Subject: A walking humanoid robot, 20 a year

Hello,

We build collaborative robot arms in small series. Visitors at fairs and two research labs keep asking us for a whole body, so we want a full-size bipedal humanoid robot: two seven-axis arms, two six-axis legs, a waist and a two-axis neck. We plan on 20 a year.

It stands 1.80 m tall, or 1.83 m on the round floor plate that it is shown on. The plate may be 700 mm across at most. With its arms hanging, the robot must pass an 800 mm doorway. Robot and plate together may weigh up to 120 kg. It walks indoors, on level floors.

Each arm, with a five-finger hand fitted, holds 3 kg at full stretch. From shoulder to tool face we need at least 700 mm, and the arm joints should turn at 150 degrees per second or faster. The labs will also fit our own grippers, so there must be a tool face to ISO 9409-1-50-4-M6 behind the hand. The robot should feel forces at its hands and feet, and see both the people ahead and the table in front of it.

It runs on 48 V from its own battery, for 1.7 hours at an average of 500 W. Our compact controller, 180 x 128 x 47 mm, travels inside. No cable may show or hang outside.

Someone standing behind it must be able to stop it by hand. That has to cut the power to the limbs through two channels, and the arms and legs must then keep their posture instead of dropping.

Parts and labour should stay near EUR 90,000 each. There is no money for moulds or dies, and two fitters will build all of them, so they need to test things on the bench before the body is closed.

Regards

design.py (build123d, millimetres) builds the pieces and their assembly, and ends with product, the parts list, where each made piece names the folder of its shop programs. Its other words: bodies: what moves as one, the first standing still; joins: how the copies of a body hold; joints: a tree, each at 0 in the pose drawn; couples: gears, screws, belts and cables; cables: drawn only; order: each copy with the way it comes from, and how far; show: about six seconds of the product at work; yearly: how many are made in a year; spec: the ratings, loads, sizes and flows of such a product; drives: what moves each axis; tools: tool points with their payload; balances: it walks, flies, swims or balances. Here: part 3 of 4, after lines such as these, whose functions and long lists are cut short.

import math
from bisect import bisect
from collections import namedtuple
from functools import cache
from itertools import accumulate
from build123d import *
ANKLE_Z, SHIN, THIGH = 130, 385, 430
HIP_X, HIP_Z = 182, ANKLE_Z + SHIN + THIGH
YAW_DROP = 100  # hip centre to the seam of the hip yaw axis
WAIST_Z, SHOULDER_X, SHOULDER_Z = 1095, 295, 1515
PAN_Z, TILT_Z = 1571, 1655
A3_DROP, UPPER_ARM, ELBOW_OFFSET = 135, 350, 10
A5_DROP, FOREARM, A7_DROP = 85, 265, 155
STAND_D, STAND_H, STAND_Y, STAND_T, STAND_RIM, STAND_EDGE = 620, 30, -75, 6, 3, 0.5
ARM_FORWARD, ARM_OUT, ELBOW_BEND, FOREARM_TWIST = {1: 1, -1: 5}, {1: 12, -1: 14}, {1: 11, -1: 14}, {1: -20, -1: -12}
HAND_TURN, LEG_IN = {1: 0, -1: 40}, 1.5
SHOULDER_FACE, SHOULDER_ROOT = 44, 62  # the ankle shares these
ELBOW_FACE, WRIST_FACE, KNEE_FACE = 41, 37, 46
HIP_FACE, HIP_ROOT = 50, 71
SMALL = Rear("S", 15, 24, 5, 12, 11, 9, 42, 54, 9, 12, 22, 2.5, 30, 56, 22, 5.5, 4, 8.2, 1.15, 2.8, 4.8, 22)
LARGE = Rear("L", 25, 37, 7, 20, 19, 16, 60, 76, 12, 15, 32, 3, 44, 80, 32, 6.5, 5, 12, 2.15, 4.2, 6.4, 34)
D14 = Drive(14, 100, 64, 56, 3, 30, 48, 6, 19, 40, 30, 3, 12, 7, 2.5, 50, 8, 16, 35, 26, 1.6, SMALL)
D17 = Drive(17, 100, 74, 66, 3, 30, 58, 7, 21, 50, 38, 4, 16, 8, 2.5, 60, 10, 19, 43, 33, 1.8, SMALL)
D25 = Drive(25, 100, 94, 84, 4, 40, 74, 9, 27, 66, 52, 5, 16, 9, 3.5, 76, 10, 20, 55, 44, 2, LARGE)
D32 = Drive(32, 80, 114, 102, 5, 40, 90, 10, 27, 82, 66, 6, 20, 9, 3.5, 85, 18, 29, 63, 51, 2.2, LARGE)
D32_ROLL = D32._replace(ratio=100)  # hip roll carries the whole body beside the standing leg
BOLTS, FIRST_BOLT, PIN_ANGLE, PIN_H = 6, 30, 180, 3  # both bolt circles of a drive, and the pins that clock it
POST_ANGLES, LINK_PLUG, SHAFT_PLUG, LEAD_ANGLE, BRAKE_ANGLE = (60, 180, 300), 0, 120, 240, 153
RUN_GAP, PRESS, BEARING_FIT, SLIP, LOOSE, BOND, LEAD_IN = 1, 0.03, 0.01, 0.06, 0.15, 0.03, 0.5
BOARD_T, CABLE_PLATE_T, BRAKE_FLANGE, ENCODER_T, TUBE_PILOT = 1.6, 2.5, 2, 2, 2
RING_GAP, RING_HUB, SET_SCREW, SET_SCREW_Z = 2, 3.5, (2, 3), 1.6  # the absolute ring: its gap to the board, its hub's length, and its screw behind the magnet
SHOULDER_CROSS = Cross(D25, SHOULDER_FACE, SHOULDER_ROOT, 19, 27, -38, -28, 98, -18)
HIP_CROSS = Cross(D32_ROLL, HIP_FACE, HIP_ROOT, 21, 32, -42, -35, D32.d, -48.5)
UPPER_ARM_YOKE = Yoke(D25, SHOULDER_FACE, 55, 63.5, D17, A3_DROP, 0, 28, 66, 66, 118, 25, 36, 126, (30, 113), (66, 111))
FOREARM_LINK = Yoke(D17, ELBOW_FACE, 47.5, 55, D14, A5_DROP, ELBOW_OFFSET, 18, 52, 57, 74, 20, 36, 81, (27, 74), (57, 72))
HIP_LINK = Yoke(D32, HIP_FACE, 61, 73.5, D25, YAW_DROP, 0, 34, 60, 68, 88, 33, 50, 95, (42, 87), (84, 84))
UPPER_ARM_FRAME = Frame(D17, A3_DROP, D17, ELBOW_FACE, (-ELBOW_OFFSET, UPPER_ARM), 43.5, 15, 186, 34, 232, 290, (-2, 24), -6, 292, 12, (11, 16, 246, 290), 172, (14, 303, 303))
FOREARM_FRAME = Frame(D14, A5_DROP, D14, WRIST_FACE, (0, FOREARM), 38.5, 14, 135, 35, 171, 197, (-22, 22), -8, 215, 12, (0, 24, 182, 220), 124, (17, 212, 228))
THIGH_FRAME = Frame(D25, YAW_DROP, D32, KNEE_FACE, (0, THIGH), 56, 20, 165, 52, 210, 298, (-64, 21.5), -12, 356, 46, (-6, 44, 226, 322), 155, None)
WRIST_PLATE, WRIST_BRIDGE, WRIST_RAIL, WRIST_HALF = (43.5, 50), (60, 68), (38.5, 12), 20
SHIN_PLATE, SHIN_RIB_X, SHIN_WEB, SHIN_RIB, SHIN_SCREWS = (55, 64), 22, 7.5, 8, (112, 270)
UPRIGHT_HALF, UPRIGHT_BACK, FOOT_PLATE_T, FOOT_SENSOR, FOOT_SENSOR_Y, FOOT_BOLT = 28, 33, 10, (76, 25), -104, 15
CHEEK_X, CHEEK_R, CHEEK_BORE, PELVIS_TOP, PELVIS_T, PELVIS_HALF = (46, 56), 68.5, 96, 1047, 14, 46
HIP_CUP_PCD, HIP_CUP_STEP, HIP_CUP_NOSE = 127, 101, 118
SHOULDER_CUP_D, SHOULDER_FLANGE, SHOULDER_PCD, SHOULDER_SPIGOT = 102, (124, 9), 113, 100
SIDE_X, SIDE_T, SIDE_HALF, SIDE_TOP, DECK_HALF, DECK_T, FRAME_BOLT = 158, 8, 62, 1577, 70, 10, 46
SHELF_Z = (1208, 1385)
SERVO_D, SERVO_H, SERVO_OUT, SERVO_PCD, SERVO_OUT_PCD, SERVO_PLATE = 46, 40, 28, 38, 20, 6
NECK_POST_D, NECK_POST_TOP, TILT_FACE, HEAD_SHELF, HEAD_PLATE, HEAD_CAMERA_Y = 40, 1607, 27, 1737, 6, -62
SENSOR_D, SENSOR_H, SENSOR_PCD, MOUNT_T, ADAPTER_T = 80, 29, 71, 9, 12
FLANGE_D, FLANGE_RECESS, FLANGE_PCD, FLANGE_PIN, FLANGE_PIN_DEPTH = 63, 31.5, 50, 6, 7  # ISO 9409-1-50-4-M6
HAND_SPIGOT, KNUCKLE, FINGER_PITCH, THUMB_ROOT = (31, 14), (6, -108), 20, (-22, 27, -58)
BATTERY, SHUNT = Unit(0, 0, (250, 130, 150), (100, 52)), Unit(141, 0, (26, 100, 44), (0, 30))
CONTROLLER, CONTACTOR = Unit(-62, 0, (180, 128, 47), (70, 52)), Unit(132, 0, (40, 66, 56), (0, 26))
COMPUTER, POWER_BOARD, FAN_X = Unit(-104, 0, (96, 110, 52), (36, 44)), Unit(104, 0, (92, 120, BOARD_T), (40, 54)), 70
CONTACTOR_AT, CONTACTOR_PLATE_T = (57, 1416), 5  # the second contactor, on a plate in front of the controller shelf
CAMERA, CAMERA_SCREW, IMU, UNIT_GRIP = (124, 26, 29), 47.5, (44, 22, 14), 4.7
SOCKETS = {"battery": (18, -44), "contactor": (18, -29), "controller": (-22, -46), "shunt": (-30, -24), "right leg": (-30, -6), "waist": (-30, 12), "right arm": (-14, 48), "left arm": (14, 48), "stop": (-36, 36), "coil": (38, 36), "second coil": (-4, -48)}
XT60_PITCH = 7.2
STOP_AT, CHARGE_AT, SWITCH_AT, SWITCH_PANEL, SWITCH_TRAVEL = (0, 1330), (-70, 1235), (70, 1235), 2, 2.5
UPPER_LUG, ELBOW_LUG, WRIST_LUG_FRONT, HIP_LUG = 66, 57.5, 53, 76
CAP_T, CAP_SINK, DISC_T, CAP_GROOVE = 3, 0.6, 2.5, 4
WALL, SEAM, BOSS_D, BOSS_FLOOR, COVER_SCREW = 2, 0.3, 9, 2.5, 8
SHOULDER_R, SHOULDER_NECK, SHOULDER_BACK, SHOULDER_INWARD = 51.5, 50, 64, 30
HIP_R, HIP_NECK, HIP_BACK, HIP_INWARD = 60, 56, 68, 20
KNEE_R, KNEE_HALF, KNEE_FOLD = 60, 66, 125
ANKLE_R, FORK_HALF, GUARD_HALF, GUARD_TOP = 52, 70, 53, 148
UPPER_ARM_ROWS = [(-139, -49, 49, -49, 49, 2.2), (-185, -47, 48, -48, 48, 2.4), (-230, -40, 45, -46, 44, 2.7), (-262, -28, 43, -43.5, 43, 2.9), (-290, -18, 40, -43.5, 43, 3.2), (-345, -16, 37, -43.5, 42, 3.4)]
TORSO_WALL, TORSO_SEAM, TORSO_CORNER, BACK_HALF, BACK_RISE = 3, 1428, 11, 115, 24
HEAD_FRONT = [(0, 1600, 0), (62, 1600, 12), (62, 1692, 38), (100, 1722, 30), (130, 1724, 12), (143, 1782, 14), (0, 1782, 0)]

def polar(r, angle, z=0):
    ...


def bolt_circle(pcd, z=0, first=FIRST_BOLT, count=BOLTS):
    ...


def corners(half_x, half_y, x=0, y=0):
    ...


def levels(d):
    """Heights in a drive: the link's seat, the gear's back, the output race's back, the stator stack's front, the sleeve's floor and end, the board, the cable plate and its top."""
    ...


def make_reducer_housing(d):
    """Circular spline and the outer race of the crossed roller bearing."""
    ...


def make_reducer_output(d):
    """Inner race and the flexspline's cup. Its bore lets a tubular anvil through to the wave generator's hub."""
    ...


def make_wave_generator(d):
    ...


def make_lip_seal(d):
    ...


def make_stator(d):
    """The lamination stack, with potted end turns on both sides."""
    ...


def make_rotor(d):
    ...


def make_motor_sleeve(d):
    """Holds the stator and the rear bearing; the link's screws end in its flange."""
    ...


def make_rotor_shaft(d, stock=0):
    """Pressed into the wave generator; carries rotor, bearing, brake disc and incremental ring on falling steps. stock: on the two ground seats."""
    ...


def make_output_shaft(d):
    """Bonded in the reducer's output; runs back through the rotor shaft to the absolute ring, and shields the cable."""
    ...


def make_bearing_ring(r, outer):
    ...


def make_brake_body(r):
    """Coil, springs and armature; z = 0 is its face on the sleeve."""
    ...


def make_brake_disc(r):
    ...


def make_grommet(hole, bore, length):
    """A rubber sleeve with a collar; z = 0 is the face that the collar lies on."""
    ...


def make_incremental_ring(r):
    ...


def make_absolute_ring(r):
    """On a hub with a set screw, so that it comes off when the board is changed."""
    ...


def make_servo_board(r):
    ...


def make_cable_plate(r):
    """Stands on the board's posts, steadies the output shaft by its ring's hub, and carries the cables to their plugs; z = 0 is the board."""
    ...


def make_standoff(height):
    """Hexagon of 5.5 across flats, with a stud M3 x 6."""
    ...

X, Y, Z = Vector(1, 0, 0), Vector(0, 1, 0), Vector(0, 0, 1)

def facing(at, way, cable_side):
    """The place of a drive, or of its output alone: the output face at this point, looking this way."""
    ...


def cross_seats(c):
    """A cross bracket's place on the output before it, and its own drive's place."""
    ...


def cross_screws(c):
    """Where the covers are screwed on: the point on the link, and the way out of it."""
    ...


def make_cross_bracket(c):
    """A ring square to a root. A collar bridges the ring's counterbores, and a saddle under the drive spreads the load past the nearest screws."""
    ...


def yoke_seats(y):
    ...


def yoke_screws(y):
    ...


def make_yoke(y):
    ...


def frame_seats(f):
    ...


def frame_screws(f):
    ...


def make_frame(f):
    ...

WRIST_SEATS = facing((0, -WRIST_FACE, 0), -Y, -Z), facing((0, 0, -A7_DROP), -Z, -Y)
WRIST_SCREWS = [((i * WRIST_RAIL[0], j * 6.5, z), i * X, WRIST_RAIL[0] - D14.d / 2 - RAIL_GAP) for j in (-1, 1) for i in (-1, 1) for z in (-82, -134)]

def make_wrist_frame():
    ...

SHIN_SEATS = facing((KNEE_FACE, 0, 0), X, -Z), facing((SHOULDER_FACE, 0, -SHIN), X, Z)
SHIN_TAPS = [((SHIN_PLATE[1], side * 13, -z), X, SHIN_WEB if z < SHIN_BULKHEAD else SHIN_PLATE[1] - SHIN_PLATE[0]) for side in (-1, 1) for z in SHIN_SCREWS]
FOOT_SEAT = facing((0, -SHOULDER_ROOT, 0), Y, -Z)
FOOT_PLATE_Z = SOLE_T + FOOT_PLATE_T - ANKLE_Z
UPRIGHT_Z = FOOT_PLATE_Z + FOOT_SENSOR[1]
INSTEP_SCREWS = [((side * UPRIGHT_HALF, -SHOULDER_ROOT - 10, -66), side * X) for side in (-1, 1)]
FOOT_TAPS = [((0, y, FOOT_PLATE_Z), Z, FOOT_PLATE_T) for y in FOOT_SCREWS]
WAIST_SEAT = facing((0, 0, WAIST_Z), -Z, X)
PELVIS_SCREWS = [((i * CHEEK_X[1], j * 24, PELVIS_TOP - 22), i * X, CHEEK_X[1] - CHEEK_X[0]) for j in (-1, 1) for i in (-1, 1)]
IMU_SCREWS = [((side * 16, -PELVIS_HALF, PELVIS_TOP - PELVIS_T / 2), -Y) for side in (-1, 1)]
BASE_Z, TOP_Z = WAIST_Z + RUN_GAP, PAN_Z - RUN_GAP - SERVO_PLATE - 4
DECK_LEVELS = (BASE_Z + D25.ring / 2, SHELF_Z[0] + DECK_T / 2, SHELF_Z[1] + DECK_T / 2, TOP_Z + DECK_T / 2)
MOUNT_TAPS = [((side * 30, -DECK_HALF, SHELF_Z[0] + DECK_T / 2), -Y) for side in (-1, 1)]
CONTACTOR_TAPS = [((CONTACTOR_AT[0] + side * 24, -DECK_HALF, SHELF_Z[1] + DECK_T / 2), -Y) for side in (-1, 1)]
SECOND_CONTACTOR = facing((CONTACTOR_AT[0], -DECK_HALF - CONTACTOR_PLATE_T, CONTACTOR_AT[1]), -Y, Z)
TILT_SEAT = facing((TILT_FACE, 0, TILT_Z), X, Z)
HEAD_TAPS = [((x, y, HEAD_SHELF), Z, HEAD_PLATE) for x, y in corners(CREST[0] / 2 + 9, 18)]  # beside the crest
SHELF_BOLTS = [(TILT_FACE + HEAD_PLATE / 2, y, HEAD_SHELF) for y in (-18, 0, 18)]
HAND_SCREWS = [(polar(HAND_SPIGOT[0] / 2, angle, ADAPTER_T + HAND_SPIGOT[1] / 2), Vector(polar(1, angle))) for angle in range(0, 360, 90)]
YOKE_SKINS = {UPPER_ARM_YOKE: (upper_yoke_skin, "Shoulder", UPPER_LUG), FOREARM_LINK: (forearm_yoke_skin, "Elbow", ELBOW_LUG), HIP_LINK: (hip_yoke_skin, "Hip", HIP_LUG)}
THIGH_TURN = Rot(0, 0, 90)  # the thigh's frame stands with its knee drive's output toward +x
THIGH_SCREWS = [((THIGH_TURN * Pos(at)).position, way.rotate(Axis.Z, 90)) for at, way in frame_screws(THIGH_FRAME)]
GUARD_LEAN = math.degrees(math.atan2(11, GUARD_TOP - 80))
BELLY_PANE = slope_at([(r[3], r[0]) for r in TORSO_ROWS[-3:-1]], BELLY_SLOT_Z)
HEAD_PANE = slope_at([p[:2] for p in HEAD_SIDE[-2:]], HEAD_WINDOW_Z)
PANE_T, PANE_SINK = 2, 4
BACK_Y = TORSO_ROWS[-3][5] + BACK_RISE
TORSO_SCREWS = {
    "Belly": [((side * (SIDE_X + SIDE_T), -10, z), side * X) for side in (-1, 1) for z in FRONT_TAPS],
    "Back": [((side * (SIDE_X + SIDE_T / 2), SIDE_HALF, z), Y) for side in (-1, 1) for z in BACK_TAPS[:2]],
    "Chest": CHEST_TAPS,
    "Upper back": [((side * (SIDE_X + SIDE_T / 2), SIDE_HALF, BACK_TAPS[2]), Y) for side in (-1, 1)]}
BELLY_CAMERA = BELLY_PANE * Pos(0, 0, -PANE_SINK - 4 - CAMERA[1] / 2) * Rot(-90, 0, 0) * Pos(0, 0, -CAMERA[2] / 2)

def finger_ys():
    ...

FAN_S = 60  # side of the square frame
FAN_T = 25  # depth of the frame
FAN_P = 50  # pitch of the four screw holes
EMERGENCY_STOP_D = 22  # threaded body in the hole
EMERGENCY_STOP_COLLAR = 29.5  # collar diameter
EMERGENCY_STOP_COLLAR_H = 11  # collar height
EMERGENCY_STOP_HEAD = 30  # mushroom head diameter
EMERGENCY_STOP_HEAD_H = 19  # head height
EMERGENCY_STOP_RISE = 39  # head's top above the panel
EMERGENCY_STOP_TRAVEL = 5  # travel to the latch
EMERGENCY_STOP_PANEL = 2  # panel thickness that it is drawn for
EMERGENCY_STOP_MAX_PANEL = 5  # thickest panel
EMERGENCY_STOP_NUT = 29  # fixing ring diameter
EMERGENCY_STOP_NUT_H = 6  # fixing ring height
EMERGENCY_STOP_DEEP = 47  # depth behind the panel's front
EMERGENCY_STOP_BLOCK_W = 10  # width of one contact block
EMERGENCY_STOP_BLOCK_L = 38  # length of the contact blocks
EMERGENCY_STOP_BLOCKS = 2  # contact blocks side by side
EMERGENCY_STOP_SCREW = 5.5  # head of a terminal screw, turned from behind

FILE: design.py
def make_emergency_stop_head():
    with BuildPart() as head:
        with Locations((0, 0, EMERGENCY_STOP_RISE - EMERGENCY_STOP_HEAD_H / 2)):
            Cylinder(EMERGENCY_STOP_HEAD / 2, EMERGENCY_STOP_HEAD_H)
        fillet(head.edges().group_by(Axis.Z)[-1], 0.5 * EMERGENCY_STOP_HEAD_H)
        fillet(head.edges().group_by(Axis.Z)[0], 1.5)
        with Locations((0, 0, EMERGENCY_STOP_COLLAR_H - 0.8)):
            Cylinder(0.41 * EMERGENCY_STOP_D, EMERGENCY_STOP_RISE - EMERGENCY_STOP_COLLAR_H - 2, align=(Align.CENTER, Align.CENTER, Align.MIN))
        with BuildSketch(Plane.XY.offset(EMERGENCY_STOP_RISE)):  # arrows that show the way to turn
            for a in (0, 120, 240):
                SlotArc(CenterArc((0, 0), 0.19 * EMERGENCY_STOP_HEAD, a, 60), 0.035 * EMERGENCY_STOP_HEAD)
                with Locations(Location((0.19 * EMERGENCY_STOP_HEAD * math.cos(math.radians(a)), 0.19 * EMERGENCY_STOP_HEAD * math.sin(math.radians(a)), 0), (0, 0, a + 30))):
                    RegularPolygon(0.07 * EMERGENCY_STOP_HEAD, 3)
        extrude(amount=-0.7, mode=Mode.SUBTRACT)
    return head.part


def make_emergency_stop_nut():
    with BuildPart() as nut:
        with Locations((0, 0, -EMERGENCY_STOP_PANEL - EMERGENCY_STOP_NUT_H / 2)):
            Cylinder(EMERGENCY_STOP_NUT / 2, EMERGENCY_STOP_NUT_H)
            with PolarLocations(EMERGENCY_STOP_NUT / 2, 12):
                Cylinder(0.05 * EMERGENCY_STOP_NUT, EMERGENCY_STOP_NUT_H, mode=Mode.SUBTRACT)
            Cylinder(EMERGENCY_STOP_D / 2, EMERGENCY_STOP_NUT_H, mode=Mode.SUBTRACT)
    return nut.part


def make_emergency_stop_contacts():
    top = -EMERGENCY_STOP_MAX_PANEL - EMERGENCY_STOP_NUT_H - 2
    with BuildPart() as contacts:
        with Locations((0, 0, top - 3)):
            Box(EMERGENCY_STOP_COLLAR, EMERGENCY_STOP_COLLAR, 6)  # coupling on the body's end
        fillet(contacts.edges().filter_by(Axis.Z), 2)
        with Locations((0, 0, (top - 6 - EMERGENCY_STOP_DEEP) / 2)):
            with GridLocations(EMERGENCY_STOP_BLOCK_W, 0, EMERGENCY_STOP_BLOCKS, 1):
                Box(EMERGENCY_STOP_BLOCK_W - 0.3, EMERGENCY_STOP_BLOCK_L, EMERGENCY_STOP_DEEP + top - 6)
        with GridLocations(EMERGENCY_STOP_BLOCK_W, EMERGENCY_STOP_BLOCK_L, EMERGENCY_STOP_BLOCKS, 2):
            with Locations((0, 0, 8 - EMERGENCY_STOP_DEEP)):
                Box(4.5, 12, 4.5, mode=Mode.SUBTRACT)  # the wire goes in at the block's end
        with GridLocations(EMERGENCY_STOP_BLOCK_W, EMERGENCY_STOP_BLOCK_L - 10, EMERGENCY_STOP_BLOCKS, 2):
            with Locations((0, 0, -EMERGENCY_STOP_DEEP)):
                Cylinder(EMERGENCY_STOP_SCREW / 2 + 0.5, 6, mode=Mode.SUBTRACT)
            with Locations((0, 0, 2.2 - EMERGENCY_STOP_DEEP)):
                Cylinder(EMERGENCY_STOP_SCREW / 2, 2.4)  # terminal screw, sunk
            with Locations((0, 0, 1 - EMERGENCY_STOP_DEEP)):
                Box(EMERGENCY_STOP_SCREW, 1, 1.6, mode=Mode.SUBTRACT)
    return contacts.part


# ---------------------------------------------------------------- putting it together

PLACES, BODIES = {}, {"pelvis": []}
JOINS, JOINTS, COUPLES, MOTORS, CABLES, ORDER, TOOLS = [], [], [], [], [], [], []
# N m at the joint: lasting, peak. The lasting torque is the motor's times the ratio, less a quarter for losses; on size 14 it is the gear's limit for mean torque
RATINGS = {D14: (14, 28), D17: (37, 54), D25: (75, 150), D32: (114, 300), D32_ROLL: (142, 300)}
COVER, GRUB = f"Cover screw M3x{COVER_SCREW}, thread lock", "Set screw M2x3, thread lock"
SIDES = {1: "left", -1: "right"}
ROBOT = Pos(0, 0, STAND_H - (THIGH + SHIN) * (1 - math.cos(math.radians(LEG_IN))))
Fitted = namedtuple("Fitted", "d name housing body output_place output_body")


def point(place, at=(0, 0, 0)):
    return [round(v, 3) for v in (place * Pos(at)).position]


def heading(place, way):
    return [round(v, 6) for v in (place * Pos(Vector(way).normalized())).position - place.position]


def copy(piece, place, body):
    PLACES.setdefault(piece, []).append(place)
    BODIES.setdefault(body, []).append(name := f"{piece}-{len(PLACES[piece])}")
    return name


def bring(steps, copies, place=None, way=Z, travel=40):
    steps.append({"put": copies, "from": heading(place, way), "travel": travel} if steps else {"put": copies})


def fit(steps, piece, place, body, way=Z, travel=40):
    bring(steps, [name := copy(piece, place, body)], place, way, travel)
    return name


def group(steps, name, inner, place, way, travel):
    steps += [{"group": name, "steps": inner}, {"put": ["@" + name], "from": heading(place, way), "travel": travel}]


def screw_in(steps, size, length, place, points, way, body):
    """Cap screws whose heads bear at these points."""
    piece = f"Cap screw M{size}x{length}, thread lock" if size else COVER
    bring(steps, [copy(piece, place * Plane(at, z_dir=way).location, body) for at in points], place, way, length + 2)


def screw_on(steps, place, body, screws):
    """Cover screws, one step for each way that they come from."""
    for out in dict.fromkeys(tuple(s[1]) for s in screws):
        screw_in(steps, 0, COVER_SCREW, place, [Vector(s[0]) + s[1] * BOSS_FLOOR for s in screws if tuple(s[1]) == out], out, body)


def cover(steps, piece, place, body, way, screws, travel=90):
    name = fit(steps, piece, place, body, way, travel)
    screw_on(steps, place, body, screws)
    return name


def covers(steps, link, place, body, screws, travel=90):
    """Both halves; each takes the screws that come from its side, or that lie on its side of y = 0."""
    return [cover(steps, f"{link} {word} cover", place, body, way * Y, [s for s in screws if (round(s[1].Y) or Vector(s[0]).Y) * way > 0], travel) for word, way in (("front", -1), ("rear", 1))]


def bond(steps, piece, place, body, onto, way=Z, travel=12):
    JOINS.append([name := fit(steps, piece, place, body, way, travel), onto, "glue"])
    return name


def hinge(name, on, moves, place, axis, limits=None, pose=0):
    JOINTS.append({"name": name, "type": "hinge", "on": on, "moves": moves, "at": point(place), "axis": heading(place, axis)} | ({"range": [limits[0] - pose, limits[1] - pose]} if limits else {}))


def geared(piece, d):
    """The name of a reducer's piece; the hip roll's tells its own ratio."""
    return f"{piece} {d.size}" + f", {d.ratio} to 1" * (d is D32_ROLL)


def fit_drive(steps, name, d, housing, body, output_place, output_body, speed, sideways=None):
    """Builds the drive of a joint aside, and screws it to the back of its link's ring."""
    z, r, rotor, inner, joint = levels(d), d.rear, f"{name} rotor", [], next(j for j in JOINTS if j["name"] == name)
    sized, rear = (lambda piece: f"{piece} {d.size}"), (lambda piece: f"{piece} {r.name}")
    gear = [copy(geared("Reducer housing", d), housing, body), copy(geared("Reducer output", d), output_place, output_body), copy(geared("Wave generator", d), housing, rotor), copy(geared("Reducer seal", d), housing, body)]
    bring(inner, gear)
    spindle = []  # the bearing is pressed on while the shaft stands on its own end
    shaft, magnets = fit(spindle, sized("Rotor shaft"), housing, rotor), fit(spindle, sized("Motor rotor"), housing, rotor, -Z, z.back - z.top)
    bearing = [copy(rear(f"Rotor bearing {ring} ring"), housing * Pos(0, 0, z.end + 1), owner) for ring, owner in (("inner", rotor), ("outer", body))]
    bring(spindle, bearing, housing, -Z, z.floor + 5 - z.top)
    group(inner, f"{name} spindle", spindle, housing, -Z, 20)  # pressed in against an anvil in the output's bore, so that no bearing takes the force
    tube = fit(inner, sized("Output shaft"), output_place, output_body, Z, 5 - z.top)
    motor = []
    sleeve, stator = fit(motor, sized("Motor sleeve"), housing, body), fit(motor, sized("Motor stator"), housing, body, Z, d.motor_len + 8)
    bush = fit(motor, rear("Lead grommet"), housing * facing(polar(r.posts / 2, LEAD_ANGLE, z.end), -Z, X), body, Z, 10)
    group(inner, f"{name} motor", motor, housing, -Z, z.back + 5 - z.top)
    brake = [copy(rear(piece), housing * Pos(0, 0, z.end), owner) for piece, owner in (("Brake", body), ("Brake disc", rotor))]
    bring(inner, brake, housing, -Z, z.end + 5 - z.top)
    bring(inner, [copy(rear("Standoff"), housing * Pos(polar(r.posts / 2, angle, z.end - BRAKE_FLANGE)) * Rot(180, 0, 0), body) for angle in POST_ANGLES], housing, -Z, 30)
    fast = fit(inner, rear("Incremental encoder ring"), housing * Pos(0, 0, z.end - r.brake_h - 0.5), rotor, -Z, 22)
    fit(inner, rear("Servo board"), housing * Pos(0, 0, z.board) * Rot(180, 0, 0), body, Z, 16)
    ring = housing * Pos(0, 0, z.board - BOARD_T - RING_GAP) * Rot(0, 0, POST_ANGLES[0])
    fit(inner, rear("Absolute encoder ring"), ring, output_body, -Z, 12)
    fit(inner, GRUB, ring * facing(((r.tube - SLIP) / 2 + SET_SCREW[1], 0, -r.ring_t - SET_SCREW_Z), X, Y), output_body, Z, 8)
    fit(inner, rear("Cable plate"), housing * Pos(0, 0, z.board - BOARD_T), body, -Z, 14)
    screw_in(inner, 0, COVER_SCREW, housing, [polar(r.posts / 2, angle, z.board - BOARD_T - BOSS_FLOOR) for angle in POST_ANGLES], -Z, body)
    group(steps, f"{name} drive", inner, housing, -Z, 60)
    if sideways:
        back = Vector(heading(housing, -Z)) * (PIN_H + 0.3 - z.seat)
        steps[-1] = {"put": steps[-1]["put"], "path": [list(back), list(Vector(heading(housing, sideways)) * (d.d + 20))]}
    screw_in(steps, d.screw, d.screw_len, housing, bolt_circle(d.pcd, -RUN_GAP - d.screw - 0.3), Z, body)
    JOINS.extend([[tube, gear[1], "glue"], [shaft, gear[2], "press"], [magnets, shaft, "glue"], [bearing[0], shaft, "press"], [bearing[1], sleeve, "glue"], [bush, sleeve, "press"],
                  [stator, sleeve, "glue"], [brake[1], shaft, "glue"], [fast, shaft, "glue"]])
    JOINTS.append({"name": rotor, "type": "hinge", "on": body, "moves": rotor, "at": point(housing), "axis": joint["axis"]})
    COUPLES.append({"follows": rotor, "drive": name, "ratio": -d.ratio if body == joint["on"] else d.ratio, "between": [gear[2], gear[1]], "unit": True})
    MOTORS.append({"joint": name, "by": [stator, magnets], "rated": RATINGS[d][0], "peak": RATINGS[d][1], "speed": speed, "brake": True})
    fitted = Fitted(d, name, housing, body, output_place, output_body)
    cable(r.leads, way_through(body, housing, (polar(r.posts / 2, LEAD_ANGLE, z.floor + 1), -Z), (polar(r.posts / 2, LEAD_ANGLE, z.board), -Z)), "red rubber")
    cable(1.3, way_through(body, housing, (polar(r.posts / 2, BRAKE_ANGLE, z.end - r.brake_h), -Z), (polar(r.posts / 2, BRAKE_ANGLE, z.board), -Z)), "blue rubber")
    return fitted


def screw_to_output(steps, drive):
    d = drive.d
    screw_in(steps, d.out_screw, d.out_len, drive.output_place, bolt_circle(d.out_pcd, d.disc), Z, drive.output_body)


def way_through(body, place, *marks):
    return [[body, point(place, at), heading(place, way)] for at, way in marks]


def backward(way):
    return [[body, at, [-v for v in direction]] for body, at, direction in way[::-1]]


def cable(d, way, finish="black rubber"):
    CABLES.append({"d": d, "finish": finish, "through": way})


def lying(d):
    """The height at which cables lie behind a drive's cable plate."""
    return levels(d).top - (3.8 if d.rear is SMALL else 3)


def link_plug(drive):
    """Leaves the plug that faces along the drive's own link."""
    return way_through(drive.body, drive.housing, ((drive.d.rear.plug_r, 0, lying(drive.d)), X))


def through_shaft(drive, out=None, angle=SHAFT_PLUG):
    """From a drive's plug through its output shaft; with a height over the output face, it turns there to the cable side."""
    r, low = drive.d.rear, lying(drive.d)
    bend, aside = 3.2 * r.cable, (r.tube_bore - r.cable) / 2 - 0.2
    way = way_through(drive.body, drive.housing, (polar(r.plug_r, angle, low), polar(-1, angle)), (polar(bend - aside, angle, low), polar(-1, angle)), (polar(-aside, angle, low + bend), Z))
    return way + way_through(drive.output_body, drive.output_place, *([((-aside, 0, out - bend), Z), ((bend - aside, 0, out), X)] if out else [((0, 0, 0), Z)]))


def across(c, place, body, before, own):
    """The cable through a cross bracket, from the drive before it to its own."""
    d = c.drive
    bend, rear, lane = 3.2 * d.rear.cable, -lying(d) - c.face, -d.rear.plug_r - 3.2 * d.rear.cable + 2
    turn = way_through(body, place, ((lane, rear - bend, 0), Y), ((lane + bend, rear, 0), X))
    cable(d.rear.cable, through_shaft(before, d.disc + d.rear.cable / 2 + 0.5) + turn)


def down_yoke(y, place, upper, lower, *marks):
    """The cable through a yoke, from the drive above it to the drive below."""
    d = y.lower.rear.cable
    cable(d, through_shaft(upper, y.outer - y.face - 3.3) + way_through(upper.output_body, place, *marks) + backward(through_shaft(lower)))


def down_frame(f, place, upper, lower, *marks):
    """The cable behind a frame, from its upper drive to its lower."""
    r = f.upper.rear
    turn = ((0, r.plug_r + 3.2 * r.cable, -f.top + lying(f.upper) - 3.2 * r.cable), -Z)
    cable(r.cable, link_plug(upper) + way_through(upper.body, place, turn, *marks) + backward(link_plug(lower)))


def fit_cross(steps, c, link, piece, place, body, before, name, output_place, output_body, speed):
    """A cross bracket on an output, with its own drive and its covers."""
    fit(steps, piece, place, body, X, 30)
    screw_to_output(steps, before)
    own = fit_drive(steps, name, c.drive, place * cross_seats(c)[1], body, output_place, output_body, speed)
    covers(steps, link, place, body, cross_screws(c))
    across(c, place, body, before, own)
    return own


def fit_yoke(steps, inner, y, link, cap, place, upper, lower):
    """Screws a yoke on the limb below it, which is built aside, and hangs both on the drive above."""
    body = upper.output_body
    fit(inner, link, place, body, Z, 30)
    screw_to_output(inner, lower)
    cover(inner, f"{link} rear cover", place, body, Y, yoke_screws(y)[2:])
    group(steps, f"{body} and below", inner, place, -Y, 130)
    screw_to_output(steps, upper)
    front = cover(steps, f"{link} front cover", place, body, -Y, yoke_screws(y)[:2], 50)
    bond(steps, f"{cap} cap", place * facing((0, CAP_SINK - YOKE_SKINS[y][2], 0), -Y, X), body, front)


def fit_hand(side, place, body):
    word = SIDES[side]
    parts = [copy(f"{word.title()} hand palm", place, body)]
    for k, y in enumerate(finger_ys()[::side]):
        name, knuckle = f"{word} {('index', 'middle', 'ring', 'little')[k]} finger", place * Pos(KNUCKLE[0], y, KNUCKLE[1])
        parts.append(copy("Hand finger", knuckle, name))
        hinge(name, body, name, knuckle, Y, (-10, 60))
        MOTORS.append({"joint": name, "by": [parts[0], parts[-1]], "rated": 1, "peak": 1.5, "speed": 200})
    name, root = f"{word} thumb", place * Pos(THUMB_ROOT[0] - 6, -side * THUMB_ROOT[1], THUMB_ROOT[2])
    parts.append(copy("Hand thumb", root, name))
    hinge(name, body, name, root, -Y, (-20, 30))
    MOTORS.append({"joint": name, "by": [parts[0], parts[-1]], "rated": 1.2, "peak": 1.8, "speed": 130})
    TOOLS.append({"on": parts[0], "at": point(place, (-14, 0, -90)), "payload_kg": 3})
    return parts

def arm_places(side):
    shoulder = ROBOT * Pos(side * SHOULDER_X, 0, SHOULDER_Z) * Rot(-ARM_FORWARD[side], 0, 0)
    upper = shoulder * Rot(0, -side * ARM_OUT[side], 0)
    elbow = upper * Pos(-ELBOW_OFFSET, 0, -UPPER_ARM) * Rot(0, side * ELBOW_BEND[side], 0)
    forearm = elbow * Pos(ELBOW_OFFSET, 0, 0) * Rot(0, 0, FOREARM_TWIST[side])
    wrist = forearm * Pos(0, 0, -FOREARM)
    return shoulder, shoulder * Rot(0, 90 - 90 * side, 0), upper, elbow, forearm, wrist, wrist * Pos(0, 0, -A7_DROP) * Rot(0, 0, 90 - 90 * side - FOREARM_TWIST[side] + HAND_TURN[side])


def fit_shoulder_housing(side):
    word, (shoulder, cross, *_), inner = SIDES[side], arm_places(side), []
    place = ROBOT * facing((side * (SHOULDER_X - SHOULDER_ROOT), 0, SHOULDER_Z), side * X, Y)
    hinge(f"{word} shoulder pitch", "torso", f"{word} shoulder", shoulder, -X, (-175, 175), ARM_FORWARD[side])
    fit(inner, "Shoulder housing", place, "torso")
    a1 = fit_drive(inner, f"{word} shoulder pitch", D25, place, "torso", cross * cross_seats(SHOULDER_CROSS)[0], f"{word} shoulder", 180)
    group(ORDER, f"{word} shoulder housing", inner, place, Z, 60)
    screw_in(ORDER, 4, 16, place, bolt_circle(SHOULDER_PCD, SIDE_X + SIDE_T + SHOULDER_FLANGE[1] - SHOULDER_X + SHOULDER_ROOT, 0), Z, "torso")
    return a1


def fit_arm(side, a1):
    word, (shoulder, cross, upper, elbow, forearm, wrist, tool) = SIDES[side], arm_places(side)
    links = [f"{word} {link}" for link in ("shoulder", "upper arm yoke", "upper arm", "forearm yoke", "forearm", "wrist", "hand")]
    axes = [f"{word} {axis}" for axis in ("shoulder roll", "upper arm twist", "elbow", "forearm twist", "wrist bend", "tool turn")]
    for k, how in enumerate([(shoulder, -side * Y, (-SHOULDER_INWARD, 180 + SHOULDER_INWARD), ARM_OUT[side]), (upper * Pos(0, 0, -A3_DROP), Z, (-175, 175)), (elbow, Y, (-45, 145), side * ELBOW_BEND[side]),
                             (forearm * Pos(0, 0, -A5_DROP), Z, (-175, 175), FOREARM_TWIST[side]), (wrist, Y, (-105, 105)), (tool, Z, (-175, 175), HAND_TURN[side])]):
        hinge(axes[k], links[k], links[k + 1], *how)
    before = a2 = fit_cross(ORDER, SHOULDER_CROSS, "Shoulder", "Cross bracket 25", cross, links[0], a1, axes[0], upper * yoke_seats(UPPER_ARM_YOKE)[0], links[1], 180)
    sections = [(1, UPPER_ARM_YOKE, UPPER_ARM_FRAME, "Upper arm", "Shoulder", upper, upper, elbow * yoke_seats(FOREARM_LINK)[0], [((0, -60, -42), -Z), ((0, -50, -78), (0, 0.55, -0.85)), ((0, -18, -106), (0, 0.8, -0.6))], [((8, 30, -262), -Z), ((1, 34, -303), (-0.3, 0.15, -1))]),
                (3, FOREARM_LINK, FOREARM_FRAME, "Forearm", "Elbow", elbow, forearm, wrist * WRIST_SEATS[0], [((3, -52, -47), -Z), ((5, -38, -60.5), Y), ((9, -15, -61.5), Y)], [])]
    for k, yoke, frame, link, cap, yoke_place, place, next_place, yoke_way, frame_way in sections:
        inner, body = [], links[k + 1]
        fit(inner, f"{link} frame", place, body)
        twist = fit_drive(inner, axes[k], frame.upper, place * frame_seats(frame)[0], body, yoke_place * yoke_seats(yoke)[1], links[k], 180, X)
        bend = fit_drive(inner, axes[k + 1], frame.lower, place * frame_seats(frame)[1], body, next_place, links[k + 2], 180)
        shells = covers(inner, link, place, body, frame_screws(frame))
        if yoke is UPPER_ARM_YOKE:
            for onto, turn in zip(shells, (0, 180)):
                bond(inner, "Seam ring", upper * Pos(0, 0, UPPER_ARM_ROWS[0][0]) * Rot(0, 0, turn), body, onto)
        fit_yoke(ORDER, inner, yoke, f"{link} yoke", cap, yoke_place, before, twist)
        down_yoke(yoke, yoke_place, before, twist, *yoke_way)
        down_frame(frame, place, twist, bend, *frame_way)
        before = bend
    inner, band = [], tool * facing((0, 0, 0), -Z, X)
    fit(inner, "Wrist frame", wrist, links[5])
    a7 = fit_drive(inner, axes[5], D14, wrist * WRIST_SEATS[1], links[5], band, links[6], 180, -X)
    cover(inner, "Wrist rear cover", wrist, links[5], Y, WRIST_SCREWS[4:])
    fit(inner, "Sensor mount", band, links[6], Z, 20)
    screw_to_output(inner, a7)
    sensor = fit(inner, "Wrist force sensor", band * Pos(0, 0, MOUNT_T), links[6], Z, 40)
    screw_in(inner, 4, 16, band, bolt_circle(SENSOR_PCD, MOUNT_T + 8, 0, 4), Z, links[6])
    flange = band * Pos(0, 0, MOUNT_T + SENSOR_H)
    JOINS.append([fit(inner, "Flange pin", flange * Pos(polar(FLANGE_PCD / 2, 90, -FLANGE_PIN_DEPTH)), links[6], Z, 12), sensor, "press"])
    fit(inner, "Hand adapter", flange, links[6], Z, 20)
    screw_in(inner, 6, 16, flange, bolt_circle(FLANGE_PCD, ADAPTER_T - 6.3, 45, 4), Z, links[6])
    bring(inner, fit_hand(side, tool * Pos(0, 0, -MOUNT_T - SENSOR_H - ADAPTER_T), links[6]), flange, Z, 30)
    screw_on(inner, flange, links[6], HAND_SCREWS)
    group(ORDER, links[5], inner, wrist, -Y, 130)
    screw_to_output(ORDER, before)
    front = cover(ORDER, "Wrist front cover", wrist, links[5], -Y, WRIST_SCREWS[:4], 60)
    bond(ORDER, "Wrist cap", wrist * facing((0, CAP_SINK - WRIST_LUG_FRONT, 0), -Y, X), links[5], front)
    cable(SMALL.cable, through_shaft(before, WRIST_PLATE[1] - WRIST_FACE - 3.3) + way_through(links[5], wrist, ((0, -46.7, -63.5), -Z), ((0, -33.5, -A7_DROP - lying(D14)), Y)) + backward(link_plug(a7)))
    cable(SMALL.cable, through_shaft(a7) + way_through(links[6], flange, ((0, 0, ADAPTER_T + HAND_SPIGOT[1] + 1), Z)))
    cable(2, way_through(links[6], band, ((2, 0, TUBE_PILOT + 2), Z), ((7, 0, MOUNT_T + 2), (0.5, 0, 1))))  # its branch to the sensor


def leg_places(side):
    hip = ROBOT * Pos(side * HIP_X, 0, HIP_Z)
    thigh = hip * Rot(0, side * LEG_IN, 0)
    ankle = thigh * Pos(0, 0, -THIGH - SHIN)
    return hip, hip * Rot(0, 90 - 90 * side, 0), thigh, thigh * Pos(0, 0, -THIGH), ankle, ankle * Rot(0, -side * LEG_IN, 0)


def fit_hip_housing(side):
    word, (hip, cross, *_), inner = SIDES[side], leg_places(side), []
    place = ROBOT * facing((side * (HIP_X - HIP_ROOT), 0, HIP_Z), side * X, Z)
    hinge(f"{word} hip pitch", "pelvis", f"{word} hip", hip, -X, (-25, 110))
    fit(inner, "Hip housing", place, "pelvis")
    pitch = fit_drive(inner, f"{word} hip pitch", D32, place, "pelvis", cross * cross_seats(HIP_CROSS)[0], f"{word} hip", 240)
    group(ORDER, f"{word} hip housing", inner, place, Z, 70)
    screw_in(ORDER, 4, 40, place, bolt_circle(HIP_CUP_PCD, CHEEK_X[1] + 32.5 - HIP_X + HIP_ROOT), Z, "pelvis")
    return pitch


def fit_foot(foot, body):
    inner, plate = [], FOOT_PLATE_Z - FOOT_PLATE_T
    base = fit(inner, "Foot plate", foot, body)
    fit(inner, "Foot force sensor", foot * Pos(0, FOOT_SENSOR_Y, FOOT_PLATE_Z), body)
    screw_in(inner, 5, 16, foot, [(x, y, plate + 5.3) for x, y in corners(21, 21, 0, FOOT_SENSOR_Y)], -Z, body)
    bond(inner, "Sole", foot * Pos(0, 0, -ANKLE_Z), body, base, -Z)
    cover(inner, "Foot shell", foot, body, Z, FOOT_TAPS, 50)
    fit(inner, "Foot upright", foot, body, Z, 20)
    screw_in(inner, 5, 16, foot, [(x, y, UPRIGHT_Z + 9) for x, y in corners(FOOT_BOLT, FOOT_BOLT, 0, FOOT_SENSOR_Y)], Z, body)
    return inner


def fit_leg(side, pitch):
    word, (hip, cross, thigh, shin, ankle, foot) = SIDES[side], leg_places(side)
    links = [f"{word} {link}" for link in ("hip", "hip yoke", "thigh", "shin", "ankle", "foot")]
    axes = [f"{word} {axis}" for axis in ("hip roll", "hip yaw", "knee", "ankle pitch", "ankle roll")]
    for k, how in enumerate([(hip, -side * Y, (-HIP_INWARD, 35), -LEG_IN), (thigh * Pos(0, 0, -YAW_DROP), Z, (-40, 40)), (shin, X, (0, KNEE_FOLD)), (ankle, X, (-30, 45)), (foot, side * Y, (-20, 20), -LEG_IN)]):
        hinge(axes[k], links[k], links[k + 1], *how)
    roll = fit_cross(ORDER, HIP_CROSS, "Hip", "Cross bracket 32", cross, links[0], pitch, axes[0], thigh * yoke_seats(HIP_LINK)[0], links[1], 180)
    inner, frame = [], thigh * THIGH_TURN
    fit(inner, "Thigh frame", frame, links[2])
    yaw = fit_drive(inner, axes[1], D25, frame * frame_seats(THIGH_FRAME)[0], links[2], thigh * yoke_seats(HIP_LINK)[1], links[1], 180, X)
    knee = fit_drive(inner, axes[2], D32, frame * frame_seats(THIGH_FRAME)[1], links[2], shin * SHIN_SEATS[0], links[3], 300)
    thigh_front = covers(inner, "Thigh", thigh, links[2], THIGH_SCREWS)[0]
    calf, bracket = fit_foot(foot, links[5]), ankle * THIGH_TURN
    rock = fit_drive(calf, axes[4], D25, foot * FOOT_SEAT, links[5], bracket * cross_seats(SHOULDER_CROSS)[0], links[4], 180)
    instep = cover(calf, "Instep cover", foot, links[5], -Y, INSTEP_SCREWS, 120)
    bond(calf, "Instep nose", foot, links[5], instep, -Y, 20)
    bond(calf, "Instep band", foot, links[5], instep, Z, 50)
    tip = fit_cross(calf, SHOULDER_CROSS, "Ankle", "Cross bracket 25", bracket, links[4], rock, axes[3], shin * SHIN_SEATS[1], links[3], 240)
    fit(calf, "Shin link", shin, links[3], X, 30)
    screw_to_output(calf, tip)
    front = covers(calf, "Shin", shin, links[3], SHIN_TAPS, 260)[0]
    bond(calf, "Ankle guard", ankle * Pos(0, -59, GUARD_TOP - 0.5) * Rot(GUARD_LEAN, 0, 0), links[3], front, -Y)
    group(inner, f"{links[3]} and foot", calf, shin, X, 150)
    screw_to_output(inner, knee)
    for name, place, body, onto, x in [("Knee", shin, links[3], front, KNEE_HALF + 3), ("Knee", shin, links[2], thigh_front, -KNEE_HALF - 3), ("Ankle", ankle, links[3], front, FORK_HALF + 1), ("Ankle", ankle, links[3], front, -FORK_HALF - 1)]:
        seat = place * facing((x, 0, 0), (x, 0, 0), Z)
        bond(inner, f"{name} cap", seat * Pos(0, 0, 1), body, bond(inner, f"{name} disc", seat, body, onto))
    fit_yoke(ORDER, inner, HIP_LINK, "Hip yoke", "Hip", thigh, roll, yaw)
    down_yoke(HIP_LINK, thigh, roll, yaw, ((0, -70, -56), -Z), ((0, -53, -73), Y), ((0, -19, -76), Y))
    down_frame(THIGH_FRAME, frame, yaw, knee, ((0, 52, -345), -Z))
    lane = SHIN_PLATE[1] - 3.3
    channel = way_through(links[3], shin, ((lane, 0, -48), -Z), ((48, 0, -104), -Z), ((48, 0, -274), -Z), ((lane, 0, -335), -Z))
    cable(LARGE.cable, through_shaft(knee, lane - KNEE_FACE) + channel + backward(through_shaft(tip, lane - SHOULDER_FACE)))
    cable(3, link_plug(rock) + way_through(links[5], foot, ((0, -148, -58), (0, 1, -0.3)), ((0, FOOT_SENSOR_Y - 12, -66), Y), ((0, FOOT_SENSOR_Y, -79), -Z), ((0, FOOT_SENSOR_Y, UPRIGHT_Z), -Z)))


def fit_unit(steps, piece, unit, deck_place, thick):
    """A bought box on a deck, screwed from below."""
    fit(steps, piece, deck_place * Pos(unit.x, unit.y, thick), "torso", Z, 20)
    screw_in(steps, 4, 12, deck_place, [(x, y, thick - UNIT_GRIP) for x, y in corners(*unit.screws, unit.x, unit.y)], -Z, "torso")


def fit_servo(steps, name, place, body, output_place, output_body, limits):
    hinge(name, body, output_body, place, Z, limits)
    pair = [copy("Neck servo case", place, body), copy("Neck servo output", output_place, output_body)]
    bring(steps, pair, place, -Z, 30)
    screw_in(steps, 3, 12, place, bolt_circle(SERVO_PCD, -RUN_GAP - 3.3, 45, 4), Z, body)
    MOTORS.append({"joint": name, "by": pair, "rated": 2.5, "peak": 5, "speed": 120})


def fit_pelvis():
    base, waist = ROBOT * Pos(0, 0, BASE_Z), ROBOT * WAIST_SEAT
    fit(ORDER, "Torso base", base, "torso")
    hinge("waist", "pelvis", "torso", waist, -Z, (-60, 60))
    drive = fit_drive(ORDER, "waist", D25, waist, "torso", waist, "pelvis", 120)
    fit_unit(ORDER, "Vision computer", COMPUTER, base, D25.ring)
    fit(ORDER, "Waist neck", waist, "pelvis", Z, 20)
    fit(ORDER, "Pelvis frame", ROBOT, "pelvis", -Z, 20)
    screw_in(ORDER, 5, 70, waist, bolt_circle(D25.out_pcd, WAIST_Z - PELVIS_TOP + PELVIS_T), Z, "pelvis")
    hips = {side: fit_hip_housing(side) for side in SIDES}
    fit(ORDER, "Inertial sensor", ROBOT * Pos(0, *IMU_SCREWS[0][0][1:]), "pelvis", -Y, 20)
    screw_on(ORDER, ROBOT, "pelvis", IMU_SCREWS)
    covers(ORDER, "Pelvis", ROBOT, "pelvis", PELVIS_SCREWS)
    return drive, hips


def fit_torso():
    posts = [(x, y, BASE_Z + D25.ring) for x, y in corners(*POWER_BOARD.screws, POWER_BOARD.x)]
    bring(ORDER, [copy("Standoff S", ROBOT * Pos(at), "torso") for at in posts], ROBOT, Z, 12)
    fit(ORDER, "Power board", ROBOT * Pos(POWER_BOARD.x, 0, BASE_Z + D25.ring + SMALL.post_h), "torso", Z, 20)
    screw_in(ORDER, 3, 6, ROBOT, [(x, y, z + SMALL.post_h + BOARD_T) for x, y, z in posts], Z, "torso")
    bolts = lambda side, levels: screw_in(ORDER, 4, 16, ROBOT, [(side * (SIDE_X + SIDE_T), y, z) for z in levels for y in (-FRAME_BOLT, FRAME_BOLT)], side * X, "torso")
    fit(ORDER, "Torso side", ROBOT * Pos(SIDE_X, 0, 0), "torso", X, 20)
    bolts(1, DECK_LEVELS[:1])
    decks = [("Battery shelf", SHELF_Z[0], [("Battery", BATTERY), ("Shunt regulator", SHUNT)]), ("Controller shelf", SHELF_Z[1], [("Motion controller", CONTROLLER), ("Main contactor", CONTACTOR)]), ("Torso top", TOP_Z, [])]
    for (piece, z, units), level in zip(decks, DECK_LEVELS[1:]):
        inner, place = [], ROBOT * Pos(0, 0, z)
        fit(inner, piece, place, "torso")
        for name, unit in units:
            fit_unit(inner, name, unit, place, DECK_T)
        if piece == "Controller shelf":
            fan = place * Pos(FAN_X, 0, DECK_T)
            bring(inner, [copy(f"Fan {part}", fan, body) for part, body in (("frame", "torso"), ("rotor", "fan"), ("leads", "torso"))], fan)
            hinge("fan", "torso", "fan", fan, Z)
            screw_in(inner, 4, 35, fan, [(x, y, FAN_T) for x, y in corners(FAN_P / 2, FAN_P / 2)], Z, "torso")
        if piece == "Torso top":
            fit_servo(inner, "neck pan", ROBOT * Pos(0, 0, PAN_Z), "torso", ROBOT * Pos(0, 0, PAN_Z), "neck", (-90, 90))
        group(ORDER, piece.lower(), inner, ROBOT, Y, 160)
        bolts(1, [level])
    fit(ORDER, "Torso side", ROBOT * Pos(-SIDE_X - SIDE_T, 0, 0), "torso", -X, 20)
    bolts(-1, DECK_LEVELS)
    inner = []
    fit(inner, "Camera mount", ROBOT, "torso")
    fit(inner, "Depth camera", ROBOT * BELLY_CAMERA, "torso", -Y, 40)
    screw_in(inner, 4, 12, ROBOT * BELLY_CAMERA, [(side * CAMERA_SCREW, 0, -6) for side in (-1, 1)], -Z, "torso")
    group(ORDER, "belly camera", inner, ROBOT, -Y, 30)
    screw_on(ORDER, ROBOT, "torso", MOUNT_TAPS)
    inner, place = [], ROBOT * SECOND_CONTACTOR
    fit(inner, "Contactor plate", ROBOT, "torso")
    fit(inner, "Main contactor", place, "torso", Z, 20)
    screw_in(inner, 4, 12, place, [(0, side * CONTACTOR.screws[1], -CONTACTOR_PLATE_T) for side in (-1, 1)], -Z, "torso")
    group(ORDER, "second contactor", inner, ROBOT, -Y, 30)
    screw_on(ORDER, ROBOT, "torso", CONTACTOR_TAPS)


def close_torso():
    belly = cover(ORDER, "Belly cover", ROBOT, "torso", -Y, TORSO_SCREWS["Belly"], 170)
    bond(ORDER, "Belly window", ROBOT * BELLY_PANE * Pos(0, 0, -PANE_SINK), "torso", belly)
    inner = []
    fit(inner, "Back cover", ROBOT, "torso")
    stop, socket, switch = (ROBOT * facing((x, BACK_Y, z), Y, X) for x, z in (STOP_AT, CHARGE_AT, SWITCH_AT))
    bring(inner, [copy("Stop button body", stop, "torso"), copy("Stop button head", stop, "stop button")], stop, Z, 25)
    fit(inner, "Stop button nut", stop * Pos(0, 0, EMERGENCY_STOP_PANEL - TORSO_WALL), "torso", -Z, 20)
    fit(inner, "Stop button contacts", stop, "torso", -Z, 10)
    JOINTS.append({"name": "stop button", "type": "slide", "on": "torso", "moves": "stop button", "at": point(stop), "axis": heading(stop, -Z), "range": [0, EMERGENCY_STOP_TRAVEL]})
    fit(inner, "Charging socket", socket, "torso", Z, 25)
    fit(inner, "Charging socket nut", socket * Pos(0, 0, -TORSO_WALL), "torso", -Z, 20)
    bring(inner, [copy("Main switch body", switch, "torso"), copy("Main switch button", switch, "main switch")], switch, Z, 40)
    fit(inner, "Main switch nut", switch * Pos(0, 0, SWITCH_PANEL - TORSO_WALL), "torso", -Z, 36)
    JOINTS.append({"name": "main switch", "type": "slide", "on": "torso", "moves": "main switch", "at": point(switch), "axis": heading(switch, -Z), "range": [0, SWITCH_TRAVEL]})
    group(ORDER, "back", inner, ROBOT, Y, 140)
    screw_on(ORDER, ROBOT, "torso", TORSO_SCREWS["Back"])
    cover(ORDER, "Chest cover", ROBOT, "torso", -Y, TORSO_SCREWS["Chest"], 170)
    cover(ORDER, "Upper back cover", ROBOT, "torso", Y, TORSO_SCREWS["Upper back"], 140)


def fit_head():
    tilt = ROBOT * TILT_SEAT
    fit(ORDER, "Neck post", ROBOT * Pos(0, 0, PAN_Z), "neck", Z, 25)
    fit(ORDER, "Neck bracket", ROBOT, "neck", Z, 20)
    JOINS.append([fit(ORDER, "Neck grommet", ROBOT * Pos(0, 0, NECK_POST_TOP + 8), "neck", Z, 12), "Neck bracket-1", "press"])
    screw_in(ORDER, 3, 50, ROBOT, bolt_circle(SERVO_OUT_PCD, NECK_POST_TOP + 8, 45, 4), Z, "neck")
    fit_servo(ORDER, "neck tilt", tilt, "neck", tilt, "head", (-30, 30))
    inner = []
    fit(inner, "Head bracket", ROBOT, "head")
    fit(inner, "Head shelf", ROBOT, "head", Z, 20)
    screw_in(inner, 3, 12, ROBOT, SHELF_BOLTS, Z, "head")
    fit(inner, "Depth camera", ROBOT * Pos(0, HEAD_CAMERA_Y, HEAD_SHELF), "head", Z, 20)
    screw_in(inner, 4, 12, ROBOT, [(side * CAMERA_SCREW, HEAD_CAMERA_Y, HEAD_SHELF - HEAD_PLATE) for side in (-1, 1)], -Z, "head")
    group(ORDER, "head bracket", inner, ROBOT, X, 30)
    screw_in(ORDER, 3, 12, tilt, bolt_circle(SERVO_OUT_PCD, HEAD_PLATE, 45, 4), Z, "head")
    front = covers(ORDER, "Head", ROBOT, "head", HEAD_TAPS)[0]
    bond(ORDER, "Head window", ROBOT * HEAD_PANE * Pos(0, 0, -PANE_SINK), "head", front)
    bond(ORDER, "Crest", ROBOT * Pos(0, -14, HEAD_FRONT[-1][1]), "head", front)


def wire_torso(waist, hips, shoulders):
    """The harness between the torso's units and to each limb's first drive."""
    run = lambda *marks, body="torso": way_through(body, ROBOT, *marks)
    plug = lambda name, aside=0, z=BASE_Z + D25.ring + SMALL.post_h + 9: (POWER_BOARD.x + SOCKETS[name][0] + aside, SOCKETS[name][1], z)
    level = WAIST_Z - lying(D25)
    cable(5, run((plug("waist"), Z), (plug("waist", 0, level - 20), Z), ((POWER_BOARD.x - 50, 4, level), (-1, -0.3, 0))) + backward(link_plug(waist)))
    for side, hip in hips.items():
        lane = (side * (HIP_X - HIP_ROOT + lying(D32)), 0, HIP_Z + 70)
        top = through_shaft(waist)[:3] if side > 0 else run((plug("right leg"), Z), (plug("right leg", 0, level - 18), Z), ((54, -9, level + 3), -X), ((14, -3, level + 3), (-1, 0.3, 0)), ((-3, 2, level - 15), -Z))
        cable(5, top + run(((side * 3.5, 0, WAIST_Z - 10), -Z), (lane, -Z), body="pelvis") + backward(link_plug(hip)))
    for side, a1 in shoulders.items():
        x, y = side * (SHOULDER_X - SHOULDER_ROOT + lying(D25)), 88
        aside = [((POWER_BOARD.x + 26, y, 1186), (1, 0, 1))] if side > 0 else [((POWER_BOARD.x - 36, y, 1180), -X), ((x + 30, y, 1186), -X)]
        cable(5, run((plug(f"{SIDES[side]} arm"), Z), ((POWER_BOARD.x + 14 * side, y - 20, 1168), Y), *aside, ((x, y, 1230), Z), ((x, y, SHOULDER_Z - 25), Z), ((x, y - 25, SHOULDER_Z), -Y)) + backward(link_plug(a1)))
    pack, switch, brain = SHELF_Z[0] + DECK_T, SHELF_Z[1] + DECK_T, (COMPUTER.x, -COMPUTER.size[1] / 2, BASE_Z + 40)
    servo = PAN_Z - RUN_GAP - SERVO_PLATE - SERVO_H
    for d, finish, marks in [
        *((6, finish, [((105 + aside, -65, pack + 40), -Y), ((112 + aside, -92, pack + 10), -Z), ((122 + aside, -60, 1160), (0, 0.7, -0.7)), (plug("battery", aside), -Z)]) for finish, aside in (("red rubber", XT60_PITCH / 2), ("black rubber", -XT60_PITCH / 2))),
        *((6, "red rubber", [start, ((140 + aside, -82, switch - 25), -Z), ((140 + aside, -82, 1208), -Z), ((128 + aside, -48, 1172), (0, 0.7, -0.7)), (plug("contactor", aside), -Z)])
          for aside, start in ((-XT60_PITCH / 2, (point(SECOND_CONTACTOR, (-XT60_PITCH / 2, -33, 14)), X)), (XT60_PITCH / 2, ((CONTACTOR.x + XT60_PITCH / 2, -33, switch + 14), -Y)))),
        (6, "red rubber", [((CONTACTOR.x - XT60_PITCH / 2, -33, switch + 14), -Y), (point(SECOND_CONTACTOR, (XT60_PITCH / 2, -33, 14)), -X)]),  # from the first contactor to the second
        (4, "yellow rubber", [(point(SECOND_CONTACTOR, (0, 33, 20)), -X), ((0, -102, switch - 9), -Z), ((80, -96, 1230), -Z), ((98, -62, 1166), (0, 0.7, -0.7)), (plug("second coil"), -Z)]),
        (4, "yellow rubber", [((STOP_AT[0], BACK_Y - 40, STOP_AT[1] - 19), -Z), ((STOP_AT[0], BACK_Y - 40, 1195), -Z), ((34, 70, 1160), (0.8, -0.6, 0)), (plug("stop"), -Z)]),
        (4, "yellow rubber", [((CONTACTOR.x, 33, switch + 20), Y), ((148, 78, switch - 10), -Z), ((148, 78, 1200), -Z), ((143, 50, 1160), (0, -0.7, -0.7)), (plug("coil"), -Z)]),
        (5, "black rubber", [((CHARGE_AT[0], BACK_Y - 16, CHARGE_AT[1]), -Y), ((CHARGE_AT[0], BATTERY.size[1] / 2, CHARGE_AT[1]), -Y)]),  # charging
        (3, "black rubber", [((SWITCH_AT[0], BACK_Y - 33, SWITCH_AT[1]), -Y), ((SWITCH_AT[0], BATTERY.size[1] / 2, SWITCH_AT[1]), -Y)]),  # main switch
        (5, "black rubber", [((SHUNT.x, -50, pack + 22), -Y), ((152, -76, pack - 4), -Z), ((136, -46, 1186), (-0.8, 0.6, -0.1)), ((92, -26, 1172), (-0.8, 0.1, -0.6)), (plug("shunt"), -Z)]),
        (5, "grey rubber", [((0, -64, switch + 24), -Y), ((12, -88, switch - 4), -Z), ((62, -84, 1230), -Z), ((80, -60, 1166), (0, 0.7, -0.7)), (plug("controller"), -Z)]),
        (5, "grey rubber", [((-110, -64, switch + 24), -Y), ((-110, -88, switch - 4), -Z), ((-110, -88, 1170), -Z), (brain, Y)]),  # computer: supply and network
        (2, "black rubber", [((FAN_X, -FAN_S / 2 - 12, switch + 1.2), -Y), ((FAN_X - 16, -56, switch + 6), -X), ((CONTROLLER.x + CONTROLLER.size[0] / 2, -56, switch + 10), -X)]),  # fan
        (3, "grey rubber", [(point(BELLY_CAMERA, (-CAMERA[0] / 2, 0, 14)), -X), ((-84, -100, 1158), (-0.3, 1, -0.2)), ((COMPUTER.x + 16, *brain[1:]), Y)]),  # belly camera
        (3, "black rubber", [((10, 0, switch + 47), Z), ((2, 0, servo), Z)]),  # neck servos
    ]:
        cable(d, run(*marks), finish)
    neck = lambda x, *marks: run(((x, 0, servo + 8), Z)) + run(((x, 0, NECK_POST_TOP + 4), Z), *marks, body="neck")
    cable(3, neck(1.8, ((-12, 0, 1623), -X), ((-34, 0, 1640), Z), ((TILT_FACE - 47, 0, TILT_Z), X)))
    cable(3, run(((COMPUTER.x, 55, BASE_Z + 40), Y), ((-100, 78, 1170), Z), ((-60, 78, 1440), Z), ((-1.8, 0, servo - 12), Z)) + neck(-1.8, ((-14, 4, 1623), -X), ((-40, 6, 1650), Z))
          + run(((-12, -20, 1725), (0.2, -0.3, 1)), ((-8, HEAD_CAMERA_Y + CAMERA[1] / 2, HEAD_SHELF + 14), -Y), body="head"), "grey rubber")
    cable(3, run(((COMPUTER.x + 20, 0, BASE_Z + D25.ring + COMPUTER.size[2]), Z), ((-60, -4, level + 2), X), ((-12, -4, level + 2), X), ((0, -5, level - 10), -Z))
          + run(((0, -5.5, PELVIS_TOP - PELVIS_T), -Z), ((0, -18, 1018), -Y), ((0, -46, 1018), -Y), ((0, -58, PELVIS_TOP - PELVIS_T), Z), body="pelvis"), "grey rubber")


def build():
    waist, hips = fit_pelvis()
    for side in SIDES:
        fit_leg(side, hips[side])
    fit_torso()
    shoulders = {side: fit_shoulder_housing(side) for side in SIDES}
    close_torso()
    for side in SIDES:
        fit_arm(side, shoulders[side])
    fit_head()
    wire_torso(waist, hips, shoulders)
    inner = []
    JOINS.append([fit(inner, "Display plate rim", Pos(0, STAND_Y, 0), "display plate"), fit(inner, "Display plate", Pos(0, STAND_Y, STAND_H - STAND_T), "display plate"), "weld"])
    group(ORDER, "display plate", inner, Location(), -Z, 40)
    JOINTS.append({"name": "display plate", "type": "slide", "on": "right foot", "moves": "display plate", "at": [0, STAND_Y, STAND_H], "axis": [0, -1, 0], "range": [0, STAND_D], "loose": True})


def copies(name, piece):
    return [place * piece for place in PLACES[name]]


build()

if __name__ == "__main__":
    assembly = Compound(children=[
        *copies("Reducer housing 14", make_reducer_housing(D14)),  # Reducer housing 14
        *copies("Reducer output 14", make_reducer_output(D14)),  # Reducer output 14
        *copies("Wave generator 14", make_wave_generator(D14)),  # Wave generator 14
        *copies("Reducer seal 14", make_lip_seal(D14)),  # Reducer seal 14
        *copies("Motor stator 14", make_stator(D14)),  # Motor stator 14
        *copies("Motor rotor 14", make_rotor(D14)),  # Motor rotor 14
        *copies("Motor sleeve 14", make_motor_sleeve(D14)),  # Motor sleeve 14
        *copies("Rotor shaft 14", make_rotor_shaft(D14)),  # Rotor shaft 14
        *copies("Output shaft 14", make_output_shaft(D14)),  # Output shaft 14
        *copies("Reducer housing 17", make_reducer_housing(D17)),  # Reducer housing 17
        *copies("Reducer output 17", make_reducer_output(D17)),  # Reducer output 17
        *copies("Wave generator 17", make_wave_generator(D17)),  # Wave generator 17
        *copies("Reducer seal 17", make_lip_seal(D17)),  # Reducer seal 17
        *copies("Motor stator 17", make_stator(D17)),  # Motor stator 17
        *copies("Motor rotor 17", make_rotor(D17)),  # Motor rotor 17
        *copies("Motor sleeve 17", make_motor_sleeve(D17)),  # Motor sleeve 17
        *copies("Rotor shaft 17", make_rotor_shaft(D17)),  # Rotor shaft 17
        *copies("Output shaft 17", make_output_shaft(D17)),  # Output shaft 17
        *copies("Reducer housing 25", make_reducer_housing(D25)),  # Reducer housing 25
        *copies("Reducer output 25", make_reducer_output(D25)),  # Reducer output 25
        *copies("Wave generator 25", make_wave_generator(D25)),  # Wave generator 25
        *copies("Reducer seal 25", make_lip_seal(D25)),  # Reducer seal 25
        *copies("Motor stator 25", make_stator(D25)),  # Motor stator 25
        *copies("Motor rotor 25", make_rotor(D25)),  # Motor rotor 25
        *copies("Motor sleeve 25", make_motor_sleeve(D25)),  # Motor sleeve 25
        *copies("Rotor shaft 25", make_rotor_shaft(D25)),  # Rotor shaft 25
        *copies("Output shaft 25", make_output_shaft(D25)),  # Output shaft 25
        *copies("Reducer housing 32", make_reducer_housing(D32)),  # Reducer housing 32
        *copies("Reducer output 32", make_reducer_output(D32)),  # Reducer output 32
        *copies("Wave generator 32", make_wave_generator(D32)),  # Wave generator 32
        *copies("Reducer seal 32", make_lip_seal(D32)),  # Reducer seal 32
        *copies("Reducer housing 32, 100 to 1", make_reducer_housing(D32_ROLL)),  # Reducer housing 32, 100 to 1
        *copies("Reducer output 32, 100 to 1", make_reducer_output(D32_ROLL)),  # Reducer output 32, 100 to 1
        *copies("Wave generator 32, 100 to 1", make_wave_generator(D32_ROLL)),  # Wave generator 32, 100 to 1
        *copies("Reducer seal 32, 100 to 1", make_lip_seal(D32_ROLL)),  # Reducer seal 32, 100 to 1
        *copies("Motor stator 32", make_stator(D32)),  # Motor stator 32
        *copies("Motor rotor 32", make_rotor(D32)),  # Motor rotor 32
        *copies("Motor sleeve 32", make_motor_sleeve(D32)),  # Motor sleeve 32
        *copies("Rotor shaft 32", make_rotor_shaft(D32)),  # Rotor shaft 32
        *copies("Output shaft 32", make_output_shaft(D32)),  # Output shaft 32
        *copies("Rotor bearing inner ring S", make_bearing_ring(SMALL, False)),  # Rotor bearing inner ring S
        *copies("Rotor bearing outer ring S", make_bearing_ring(SMALL, True)),  # Rotor bearing outer ring S
        *copies("Brake S", make_brake_body(SMALL)),  # Brake S
        *copies("Brake disc S", make_brake_disc(SMALL)),  # Brake disc S
        *copies("Standoff S", make_standoff(SMALL.post_h)),  # Standoff S
        *copies("Incremental encoder ring S", make_incremental_ring(SMALL)),  # Incremental encoder ring S
        *copies("Absolute encoder ring S", make_absolute_ring(SMALL)),  # Absolute encoder ring S
        *copies("Lead grommet S", make_grommet(SMALL.bush, SMALL.leads + 0.4, SMALL.bearing_w)),  # Lead grommet S
        *copies("Servo board S", make_servo_board(SMALL)),  # Servo board S
        *copies("Cable plate S", make_cable_plate(SMALL)),  # Cable plate S
        *copies("Rotor bearing inner ring L", make_bearing_ring(LARGE, False)),  # Rotor bearing inner ring L
        *copies("Rotor bearing outer ring L", make_bearing_ring(LARGE, True)),  # Rotor bearing outer ring L
        *copies("Brake L", make_brake_body(LARGE)),  # Brake L
        *copies("Brake disc L", make_brake_disc(LARGE)),  # Brake disc L
        *copies("Standoff L", make_standoff(LARGE.post_h)),  # Standoff L
        *copies("Incremental encoder ring L", make_incremental_ring(LARGE)),  # Incremental encoder ring L
        *copies("Absolute encoder ring L", make_absolute_ring(LARGE)),  # Absolute encoder ring L
        *copies("Lead grommet L", make_grommet(LARGE.bush, LARGE.leads + 0.4, LARGE.bearing_w)),  # Lead grommet L
        *copies("Servo board L", make_servo_board(LARGE)),  # Servo board L
        *copies("Cable plate L", make_cable_plate(LARGE)),  # Cable plate L
        *copies("Cross bracket 25", make_cross_bracket(SHOULDER_CROSS)),  # Cross bracket 25
        *copies("Cross bracket 32", make_cross_bracket(HIP_CROSS)),  # Cross bracket 32

        *copies("Upper arm yoke", make_yoke(UPPER_ARM_YOKE)),  # Upper arm yoke
        *copies("Forearm yoke", make_yoke(FOREARM_LINK)),  # Forearm yoke
        *copies("Hip yoke", make_yoke(HIP_LINK)),  # Hip yoke
        *copies("Upper arm frame", make_frame(UPPER_ARM_FRAME)),  # Upper arm frame
        *copies("Forearm frame", make_frame(FOREARM_FRAME)),  # Forearm frame
        *copies("Thigh frame", make_frame(THIGH_FRAME)),  # Thigh frame
        *copies("Wrist frame", make_wrist_frame()),  # Wrist frame
